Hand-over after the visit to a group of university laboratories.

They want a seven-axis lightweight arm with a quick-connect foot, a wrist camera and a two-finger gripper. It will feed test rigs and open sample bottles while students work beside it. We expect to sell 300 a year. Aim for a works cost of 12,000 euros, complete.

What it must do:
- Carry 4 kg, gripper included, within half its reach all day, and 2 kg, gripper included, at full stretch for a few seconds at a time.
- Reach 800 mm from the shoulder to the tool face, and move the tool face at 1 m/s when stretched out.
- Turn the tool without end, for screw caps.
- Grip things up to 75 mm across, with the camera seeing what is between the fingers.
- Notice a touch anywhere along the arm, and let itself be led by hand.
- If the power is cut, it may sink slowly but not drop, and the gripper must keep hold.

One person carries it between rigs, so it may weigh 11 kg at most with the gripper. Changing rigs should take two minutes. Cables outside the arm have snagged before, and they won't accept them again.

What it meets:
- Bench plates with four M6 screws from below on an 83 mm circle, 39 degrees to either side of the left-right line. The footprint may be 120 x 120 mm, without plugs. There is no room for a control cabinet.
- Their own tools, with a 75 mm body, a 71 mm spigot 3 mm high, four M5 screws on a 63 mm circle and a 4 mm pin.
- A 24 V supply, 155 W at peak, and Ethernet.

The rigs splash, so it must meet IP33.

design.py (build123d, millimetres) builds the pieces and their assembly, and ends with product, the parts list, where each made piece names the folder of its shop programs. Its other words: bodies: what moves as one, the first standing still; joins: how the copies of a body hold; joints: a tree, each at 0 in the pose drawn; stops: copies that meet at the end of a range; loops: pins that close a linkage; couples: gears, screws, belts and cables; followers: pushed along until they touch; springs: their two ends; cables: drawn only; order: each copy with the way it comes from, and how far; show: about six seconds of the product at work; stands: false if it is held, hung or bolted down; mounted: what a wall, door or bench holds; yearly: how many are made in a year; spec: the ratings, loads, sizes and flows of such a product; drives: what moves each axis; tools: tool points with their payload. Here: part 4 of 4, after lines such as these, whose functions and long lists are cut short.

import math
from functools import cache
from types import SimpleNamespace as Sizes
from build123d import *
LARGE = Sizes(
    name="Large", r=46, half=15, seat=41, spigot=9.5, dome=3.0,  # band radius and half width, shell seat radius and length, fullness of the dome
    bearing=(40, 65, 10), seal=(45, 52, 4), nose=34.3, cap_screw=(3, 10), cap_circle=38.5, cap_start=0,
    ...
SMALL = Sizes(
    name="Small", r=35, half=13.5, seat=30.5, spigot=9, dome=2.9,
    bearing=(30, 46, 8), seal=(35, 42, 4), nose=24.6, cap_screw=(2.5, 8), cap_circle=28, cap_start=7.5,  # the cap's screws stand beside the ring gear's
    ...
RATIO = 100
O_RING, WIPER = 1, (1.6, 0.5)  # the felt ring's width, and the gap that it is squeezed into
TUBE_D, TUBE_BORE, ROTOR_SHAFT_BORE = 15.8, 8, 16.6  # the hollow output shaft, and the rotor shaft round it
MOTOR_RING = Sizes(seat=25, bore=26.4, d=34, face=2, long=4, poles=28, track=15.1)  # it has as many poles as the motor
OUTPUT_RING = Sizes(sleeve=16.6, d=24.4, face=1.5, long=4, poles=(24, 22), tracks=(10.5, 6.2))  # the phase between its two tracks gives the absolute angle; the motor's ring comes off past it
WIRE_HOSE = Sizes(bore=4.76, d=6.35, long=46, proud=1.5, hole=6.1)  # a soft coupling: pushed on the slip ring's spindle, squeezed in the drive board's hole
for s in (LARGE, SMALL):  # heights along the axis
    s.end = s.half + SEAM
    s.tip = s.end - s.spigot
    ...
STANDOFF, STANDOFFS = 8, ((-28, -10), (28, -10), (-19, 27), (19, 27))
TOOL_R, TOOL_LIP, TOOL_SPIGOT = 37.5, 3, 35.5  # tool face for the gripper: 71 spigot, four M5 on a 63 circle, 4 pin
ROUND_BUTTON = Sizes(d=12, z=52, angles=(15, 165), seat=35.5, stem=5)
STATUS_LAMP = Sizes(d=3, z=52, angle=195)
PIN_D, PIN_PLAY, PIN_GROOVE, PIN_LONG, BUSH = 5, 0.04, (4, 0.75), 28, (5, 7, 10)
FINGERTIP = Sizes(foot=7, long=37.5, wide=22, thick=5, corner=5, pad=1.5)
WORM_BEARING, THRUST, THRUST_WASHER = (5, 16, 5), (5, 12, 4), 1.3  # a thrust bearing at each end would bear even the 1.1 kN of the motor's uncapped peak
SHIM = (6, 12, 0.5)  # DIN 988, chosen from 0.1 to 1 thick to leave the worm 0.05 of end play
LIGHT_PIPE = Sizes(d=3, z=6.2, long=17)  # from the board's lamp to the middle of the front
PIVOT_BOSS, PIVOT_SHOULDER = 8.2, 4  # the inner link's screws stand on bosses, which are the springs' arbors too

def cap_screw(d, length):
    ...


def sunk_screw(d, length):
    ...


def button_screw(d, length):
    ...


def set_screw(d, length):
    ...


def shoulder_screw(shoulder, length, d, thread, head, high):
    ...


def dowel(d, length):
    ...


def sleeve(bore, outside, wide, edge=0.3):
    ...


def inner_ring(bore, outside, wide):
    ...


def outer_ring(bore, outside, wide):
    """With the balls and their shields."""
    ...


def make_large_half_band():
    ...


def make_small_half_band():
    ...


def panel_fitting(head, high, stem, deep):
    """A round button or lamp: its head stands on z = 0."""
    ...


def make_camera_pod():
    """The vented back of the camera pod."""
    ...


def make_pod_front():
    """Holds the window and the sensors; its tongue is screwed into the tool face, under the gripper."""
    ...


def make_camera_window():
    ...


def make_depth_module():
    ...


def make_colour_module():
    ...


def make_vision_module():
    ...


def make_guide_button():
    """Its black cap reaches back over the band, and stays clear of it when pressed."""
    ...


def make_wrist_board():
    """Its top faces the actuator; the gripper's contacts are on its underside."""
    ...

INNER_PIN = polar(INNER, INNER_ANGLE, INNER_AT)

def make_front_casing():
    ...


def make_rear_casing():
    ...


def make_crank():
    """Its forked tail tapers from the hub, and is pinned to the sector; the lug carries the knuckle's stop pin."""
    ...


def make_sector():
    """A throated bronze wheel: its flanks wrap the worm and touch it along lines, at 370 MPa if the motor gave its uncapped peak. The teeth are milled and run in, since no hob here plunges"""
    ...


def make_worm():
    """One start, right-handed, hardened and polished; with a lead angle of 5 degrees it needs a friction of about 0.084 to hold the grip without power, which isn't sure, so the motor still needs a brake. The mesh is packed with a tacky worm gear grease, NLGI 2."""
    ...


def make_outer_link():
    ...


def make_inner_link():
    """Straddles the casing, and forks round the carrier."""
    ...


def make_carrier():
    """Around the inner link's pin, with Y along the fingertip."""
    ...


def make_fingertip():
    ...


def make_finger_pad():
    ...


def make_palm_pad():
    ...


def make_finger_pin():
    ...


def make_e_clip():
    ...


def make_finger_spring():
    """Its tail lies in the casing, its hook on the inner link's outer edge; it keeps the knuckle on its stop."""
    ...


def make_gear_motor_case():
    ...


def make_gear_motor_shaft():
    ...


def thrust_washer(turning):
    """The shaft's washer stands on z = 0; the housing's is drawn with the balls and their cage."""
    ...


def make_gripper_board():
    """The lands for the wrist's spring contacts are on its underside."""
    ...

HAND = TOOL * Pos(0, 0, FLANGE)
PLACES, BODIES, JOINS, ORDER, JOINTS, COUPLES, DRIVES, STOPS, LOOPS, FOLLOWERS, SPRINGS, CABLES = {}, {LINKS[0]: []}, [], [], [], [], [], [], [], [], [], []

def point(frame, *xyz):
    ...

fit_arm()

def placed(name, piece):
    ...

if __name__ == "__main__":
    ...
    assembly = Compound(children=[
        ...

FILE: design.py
        *placed("Wrist board", make_wrist_board()),  # Wrist board
        *placed("Round button", panel_fitting(ROUND_BUTTON.d, TOOL_R - ROUND_BUTTON.seat, ROUND_BUTTON.stem, 8)),  # Round button
        *placed("Guide button", make_guide_button()),  # Guide button
        *placed("Wrist lamp", panel_fitting(STATUS_LAMP.d + 0.6, 0.6, STATUS_LAMP.d, 10)),  # Wrist lamp
        *placed("Camera pod", make_camera_pod()),  # Camera pod
        *placed("Pod front", make_pod_front()),  # Pod front
        *placed("Camera window", make_camera_window()),  # Camera window
        *placed("Depth module", make_depth_module()),  # Depth module
        *placed("Colour module", make_colour_module()),  # Colour module
        *placed("Vision module", make_vision_module()),  # Vision module
        *placed("Cap screw M2.5x10", cap_screw(2.5, 10)),  # Cap screw M2.5x10
        *placed("Countersunk screw M3x12", sunk_screw(3, 12)),  # Countersunk screw M3x12
        *placed("Large half band", make_large_half_band()),  # Large half band
        *placed("Small half band", make_small_half_band()),  # Small half band
        *placed("Front casing", make_front_casing()),  # Front casing
        *placed("Rear casing", make_rear_casing()),  # Rear casing
        *placed("Gear motor case", make_gear_motor_case()),  # Gear motor case
        *placed("Gear motor shaft", make_gear_motor_shaft()),  # Gear motor shaft
        *placed("Worm", make_worm()),  # Worm
        *placed("Set screw M4x4", set_screw(4, 4)),  # Set screw M4x4
        *placed("Thrust bearing shaft washer", thrust_washer(turning=True)),  # Thrust bearing shaft washer
        *placed("Thrust bearing housing washer", thrust_washer(turning=False)),  # Thrust bearing housing washer
        *placed("Worm bearing outer", outer_ring(*WORM_BEARING)),  # Worm bearing outer
        *placed("Worm bearing inner", inner_ring(*WORM_BEARING)),  # Worm bearing inner
        *placed("Shim ring", sleeve(*SHIM, 0.05)),  # Shim ring
        *placed("Gripper board", make_gripper_board()),  # Gripper board
        *placed("Palm pad", make_palm_pad()),  # Palm pad
        *placed("Light pipe", panel_fitting(LIGHT_PIPE.d + 0.6, 0.5, LIGHT_PIPE.d, LIGHT_PIPE.long)),  # Light pipe
        *placed("Crank", make_crank()),  # Crank
        *placed("Sector", make_sector()),  # Sector
        *placed("Bush", sleeve(PIN_D + 0.02, *BUSH[1:])),  # Bush
        *placed("Dowel 3x10", dowel(3, 10)),  # Dowel 3x10
        *placed("Dowel 4x20", dowel(4, 20)),  # Dowel 4x20
        *placed("Dowel 5x20", dowel(5, 20)),  # Dowel 5x20
        *placed("Outer link", make_outer_link()),  # Outer link
        *placed("Carrier", make_carrier()),  # Carrier
        *placed("Inner link", make_inner_link()),  # Inner link
        *placed("Fingertip", make_fingertip()),  # Fingertip
        *placed("Finger pad", make_finger_pad()),  # Finger pad
        *placed("Dowel 2x8", dowel(2, 8)),  # Dowel 2x8
        *placed("Button screw M3x8", button_screw(3, 8)),  # Button screw M3x8
        *placed("Link pivot screw", shoulder_screw(PIN_D, PIVOT_SHOULDER, 3, 6, 8, 1.8)),  # Link pivot screw
        *placed("Finger spring", make_finger_spring()),  # Finger spring
        *placed("Finger pin", make_finger_pin()),  # Finger pin
        *placed("E-clip", make_e_clip()),  # E-clip
        *placed("Cap screw M3x16", cap_screw(3, 16)),  # Cap screw M3x16
        *placed("Cap screw M2x5", cap_screw(2, 5)),  # Cap screw M2x5
        *placed("Cap screw M5x30", cap_screw(5, 30)),  # Cap screw M5x30
    ])

WHITE, BLUE, BLACK, BARE = "#e9eae8 paint", "#14279c paint", "#262426 paint", "anodised aluminium"
AL, HARD_AL, CAST_AL = "aluminium 6061-T6", "aluminium 7075-T6", "aluminium A356"
STANDARDS = {"Cap screw": "ISO4762", "Countersunk screw": "ISO10642", "Button screw": "ISO7380", "Set screw": "ISO4026"}
FLANGE_SCREWS = {"{} screw M{}x{}".format(kind, *size) for s in (LARGE, SMALL) for kind, size in (("Button", s.ring_screw), ("Cap", s.cup_screw), ("Cap", s.hub_screw))}


def made(material, finish, *names):
    return {name: {"folder": name.lower().replace(" ", "_"), "material": material, "finish": finish} for name in names}


def bought(name, material, finish, grams, **more):
    return {"bought": name, "material": material, "finish": finish, "grams": grams, **more}


def fastener(name):
    """The screws of the flanges that carry a joint's torque are of class 12.9, the others stainless; all go in with threadlocker."""
    kind, _, size = name.rpartition(" ")
    if kind == "Dowel":
        d, length = map(float, size.split("x"))
        return bought(f"hardened dowel pin {d:g} m6 x {length:g}, steel, ISO 8734", "bearing steel", "ground steel", round(0.0062 * d * d * length, 1))
    return {"bought": f"{STANDARDS[kind]} {size} 12.9", "finish": "blackened steel"} if name in FLANGE_SCREWS else {"bought": f"{STANDARDS[kind]} {size}", "finish": "stainless steel"}


def actuator_pieces(s):
    """The gear sets are ordered with the boss and holes as drawn, the small one with a ring of 56 in place of 60; the small crossed roller bearing is made to order."""
    named = lambda *parts: [f"{s.name} {part}" for part in parts]
    gear = f"strain wave reducer, short cup component set {s.gear}, {RATIO} to 1, {s.gear_rated} N m"
    motor = f"frameless torque motor {s.motor_d} x {s.stack}, bore {s.rotor_bore}, {MOTOR_RING.poles} poles, {s.motor_rated} N m, 24 V, with thermistor and plugs"
    rollers = "crossed roller bearing {} x {} x {}, {} kN".format(*s.bearing, s.static)
    balls = "thin section ball bearing {} x {} x {}, sealed".format(*s.rotor_bearing)
    units = {
        "ring gear": bought(gear, "ductile iron", "grey steel", s.grams.ring), "flexspline": bought(gear, "alloy steel", "bright steel", s.grams.cup),
        "wave generator": bought(gear, "bearing steel", "bright steel", s.grams.cam),
        "stator": bought(motor, "laminated silicon steel and copper", "copper", s.grams.stator), "rotor": bought(motor, "steel ring with neodymium magnets", "nickel", s.grams.rotor),
        "output bearing outer": bought(rollers, "bearing steel", "ground steel", s.grams.outer), "output bearing inner": bought(rollers, "bearing steel", "ground steel", s.grams.inner),
        "rotor bearing outer": bought(balls, "bearing steel", "ground steel", 5), "rotor bearing inner": bought(balls, "bearing steel", "ground steel", 3),
        "lip seal": bought("lip seal {} x {} x {}, NBR".format(*s.seal), "rubber NBR", "black rubber", 3), "O-ring": {"bought": f"ORING {s.bearing[1]}x{O_RING}"},
        "wiper": bought(f"oiled felt sealing ring {2 * s.shoulder - 1.4:.0f} across, {WIPER[0]} x 0.7, self-adhesive", "felt", "grey felt", 0.1)}
    return {**made(AL, BARE, *named("housing", "bearing cap", "stator support", "motor cover")), **made(HARD_AL, BARE, *named("output hub")),
            **made(HARD_AL, "aluminium", *named("rotor shaft", "torque sensor", "clamp plate")),
            **made("PC-ABS", "#e6e6e2 plastic", *named("half band")), **dict(zip(named(*units), units.values()))}


# Supply: 24 V (18 to 30) from an outside supply, 1.5 A on average and 6 A at most; the stop button in its lead cuts all power.
#   24 V: power socket, fuse, ideal diode and surge diode on the controller board, then a soft-starting switch that trips at 8 A, behind a filter of 12 ms
#         (the processor reads the current, slows the arm from 5.5 A on, and lowers the drives' current limits so that the whole stays within 6 A); by the round lead to the pad board, over the spring contacts to the sprung board,
#         then by one harness a link (3 wires 24 V, 3 ground, RS-485 for the drives, two Ethernet pairs for the camera) to each drive board,
#         through its slip ring to the sensor board, and on. Above 31 V, past the supply's range, a chopper on the controller board puts braking energy into the dump resistor, in pulses of 143 W.
#   3.3 V, 0.3 A: made from 24 V on every board.
#   Motors 1 to 7: 8 A at most from the bridge on their own drive board, by four wires and four contacts of 2.5 A a phase; the winding's thermistor has two wires and a plug of its own.
#   Stop button: the controller reads the inlet ahead of its ideal diode, so that it sees the cut and stops the drives even while a braking arm holds the rail up.
# Stop. Unless its drive is enabled, three transistors short each motor from a charge of their own, and the arm sinks slowly.
#   Encoders: three readers on each drive board, under the ring on the rotor shaft and the two tracks of the disc on the hollow output shaft.
#   Torque gauges: two half bridges of three wires each, fed in opposite senses, to the amplifier on each sensor board; one plug has three ways and the other four, so that they cannot be swapped.
#   Wrist buttons, lamp and vision module (24 V, ordered for 18 to 32, 3 W, with both cameras on it): plugged into the wrist board. Power button and two lamps: into the controller board.
#   Gripper: 24 V, 1 A and RS-485 over the wrist board's spring contacts to the gripper board, whose lead of eight wires feeds the gear motor and reads its Hall sensors; the board caps the motor at about 0.5 N m, and its lamp shines through the light pipe.
#   Every lead ends in a keyed plug; where it passes a narrow bore, its crimped contacts are clicked into the housing after threading. The boards are lacquered against damp.
product = {
    "name": "Seven-axis lightweight arm with gripper",
    "yearly": 300,
    "pieces": {
        **actuator_pieces(LARGE), **actuator_pieces(SMALL),
        **made(CAST_AL, WHITE, "Shoulder shell", "Upper arm shell", "Forearm shell", "Wrist shell"),
        **made(AL, BLUE, "Foot", "Rear panel"), **made("PA12", BLUE, "Foot door", "Panel liner"), **made(AL, BARE, "Docking block"), **made("aluminium 5052-H32", "aluminium", "Foot floor"),
        **made(AL, WHITE, "Base tube", "Long jaw", "Short jaw", "Clamp lever", "Interface housing", "Camera pod", "Pod front"), **made("alloy steel 42CrMo4", WHITE, "Clamp link"),
        **made("FR4", "green", "Controller board", "Pad board", "Sprung board", "Drive board", "Sensor board", "Wrist board", "Gripper board"),
        **made("spring steel", "steel", "Jaw spring"), **made("acrylic", "clear", "Camera window"),
        **made(AL, BLACK, "Front casing", "Rear casing", "Outer link", "Inner link", "Carrier"), **made(HARD_AL, BARE, "Crank", "Fingertip"),
        **made("phosphor bronze", "bronze", "Sector"), **made("case-hardening steel 16MnCr5", "steel", "Worm"), **made("stainless steel 303", "stainless steel", "Finger pin"),
        **made("rubber NBR", "#3a3c3e rubber", "Finger pad"), **made("rubber NBR", "#d8d8d6 rubber", "Palm pad"), **made("spring steel", "steel", "Finger spring"),
        **{f"Shaft bearing {part}": bought("thin section ball bearing 15 x 21 x 4, sealed", "bearing steel", "ground steel", grams) for part, grams in (("outer", 2), ("inner", 1.3))},
        **{f"Worm bearing {part}": {"bought": "BEARING 625"} for part in ("outer", "inner")},
        **{f"Thrust bearing {part} washer": bought("thrust ball bearing F5-12M, 5 x 12 x 4, 1.2 kN", "bearing steel", "ground steel", grams) for part, grams in (("shaft", 0.8), ("housing", 1.2))},
        **{f"Slip ring {part}": bought("capsule slip ring 12.5 x 19.5, 12 ways of 2 A, for 100BASE-TX, with crimped leads", "plastic with gold contacts", "black plastic", grams) for part, grams in (("body", 6), ("spindle", 3))},
        **{f"Gear motor {part}": bought("brushless flat gear motor 36 x 20, 24 V 30 W, 6 to 1, 0.45 N m, 1.2 N m at peak", "steel", "steel", grams) for part, grams in (("case", 130), ("shaft", 3))},
        "Motor encoder ring": bought(f"magnetic encoder ring {MOTOR_RING.seat} x {MOTOR_RING.d} x {MOTOR_RING.long}, {MOTOR_RING.poles} poles on its face", "steel with bonded ferrite", "dark grey steel", 8),
        "Output encoder ring": bought("magnetic nonius disc {} x {} on a steel hub, tracks of {} and {} poles".format(TUBE_BORE, OUTPUT_RING.d, *OUTPUT_RING.poles), "steel with bonded ferrite", "dark grey steel", 4),
        "Wire hose": bought(f"polyurethane tube 3/16 x 1/4 inch, 95 Shore A, {WIRE_HOSE.long} long", "TPU rubber", "blue plastic", 0.8),
        "Dump resistor": bought("power resistor TO-247, 6.8 ohm, 100 W, with leads", "plastic and copper", "black plastic", 6),
        "Shim ring": bought("shim ring {} x {} x {}, steel, DIN 988".format(*SHIM), "steel", "steel", 0.3),
        "Vision module": bought("sealed camera processor module 72 x 14 x 4, H.264 over 100BASE-TX, 24 V 3 W", "FR4 and aluminium", "dark grey plastic", 9),
        "Strain gauge": bought("encapsulated foil strain gauge for shear, half bridge, 1000 ohm, with leads", "polyimide", "orange plastic", 0.02),
        "Spring contacts": bought("spring contact header, 2 x 5 pins of 4 A", "plastic with gold contacts", "gold", 1),
        "Depth module": bought("stereo depth module 74.7 x 10 x 4.7, 3.3 V 1 W", "steel and glass", "dark grey plastic", 10),
        "Colour module": bought("colour camera module 8.5 x 8.5, 1920 x 1080, 100 degree lens", "plastic and glass", "black plastic", 1),
        "Power button": bought("sealed flat push button 16 for bonding, with leads, 24 V 50 mA", "plastic", "stainless steel", 4),
        "Round button": bought("sealed flat push button 12 for bonding, with leads, 24 V 50 mA", "plastic", "#c4c6c6 plastic", 1),
        "Guide button": bought("sealed push button with long cap for bonding, with leads, 24 V 50 mA", "plastic", "black plastic", 1),
        "Panel lamp": bought("panel LED 3 with resistor, 3.3 V 15 mA", "plastic", "#5aa0ff plastic", 0.2),
        "Wrist lamp": bought("panel LED 3 with resistor, long body, 3.3 V 15 mA", "plastic", "#77736a plastic", 0.2),
        "Light pipe": bought("light pipe 3 x 17", "polycarbonate", "#d8d2c4 plastic", 0.1),
        "Spacer": bought("nylon spacer 2.2 x 4 x 2", "PA6", "white plastic", 0.02),
        "Bush": bought("wrapped bush 5 x 7 x 10", "steel with PTFE lining", "bronze", 1.4),
        "Link pivot screw": bought("low head shoulder screw 5 x 4, M3", "stainless steel", "stainless steel", 1.5,
                                   threads=[{"male": True, "d": 3, "pitch": 0.5, "from": [0, 0, -PIVOT_SHOULDER], "to": [0, 0, -PIVOT_SHOULDER - 6]}]),
        "Standoff": {"bought": f"STANDOFF M3x{STANDOFF}"}, "Insert": {"bought": "INSERT M3x4"}, "E-clip": {"bought": "DIN6799 4", "finish": "stainless steel"},
        **{name: fastener(name) for name in PLACES if name.rpartition(" ")[0] in (*STANDARDS, "Dowel")},
    },
    "bodies": BODIES,
    "joins": JOINS,
    "joints": JOINTS,
    "couples": COUPLES,
    "loops": LOOPS,
    "stops": STOPS,
    "followers": FOLLOWERS,
    "springs": SPRINGS,
    "drives": DRIVES,
    "tools": [{"on": "Front casing-1", "at": point(HAND, 0, 0, INNER_PIN[1] + FINGERTIP.foot + FINGERTIP.long / 2), "payload_kg": 4}],  # the gripper counted in; here it all hangs in the fingers
    # Stretched out level, the shoulder is above its rated torque: that is short-time duty, which the winding's thermistor ends. The peak is momentary; 57 N m may be repeated.
    "cables": CABLES,
    "order": ORDER,
    "stands": False,
    "mounted": ["Foot-1"],
    "show": [
        {"move": {"base": -40, "shoulder": -78, "elbow": -53, "wrist": -18, "tool": 50}, "seconds": 1.5},
        {"move": {"shoulder": -91, "elbow": -51, "wrist": -3}, "seconds": 0.6},
        {"move": {"left finger": 32}, "seconds": 0.5},
        {"move": {"base": 40, "shoulder": -50, "upper arm": -40, "elbow": -65, "forearm": 70, "wrist": -10, "tool": -40}, "seconds": 1.5},
        {"move": {"base": 110, "shoulder": -91, "upper arm": 0, "elbow": -51, "forearm": 0, "wrist": -3, "tool": -130}, "seconds": 1.5},
        {"move": {"left finger": 0}, "seconds": 0.5},
        {"move": {"base": 0, "shoulder": 0, "elbow": 0, "wrist": 0, "tool": 0}, "seconds": 2},
    ],
    "spec": {"grams": 8200 + 900, "volts": 24, "watts": 155, "ip": 33, "mates": [["Foot-1", "PCD 83"], ["Interface housing-1", "PCD 63"]],
             "loads": [{"on": "Front casing-1", "newtons": 40, "way": [0, 0, -1]}, {"joint": "shoulder", "newton_metres": LARGE.peak}, {"joint": "wrist", "newton_metres": SMALL.peak}]},
}
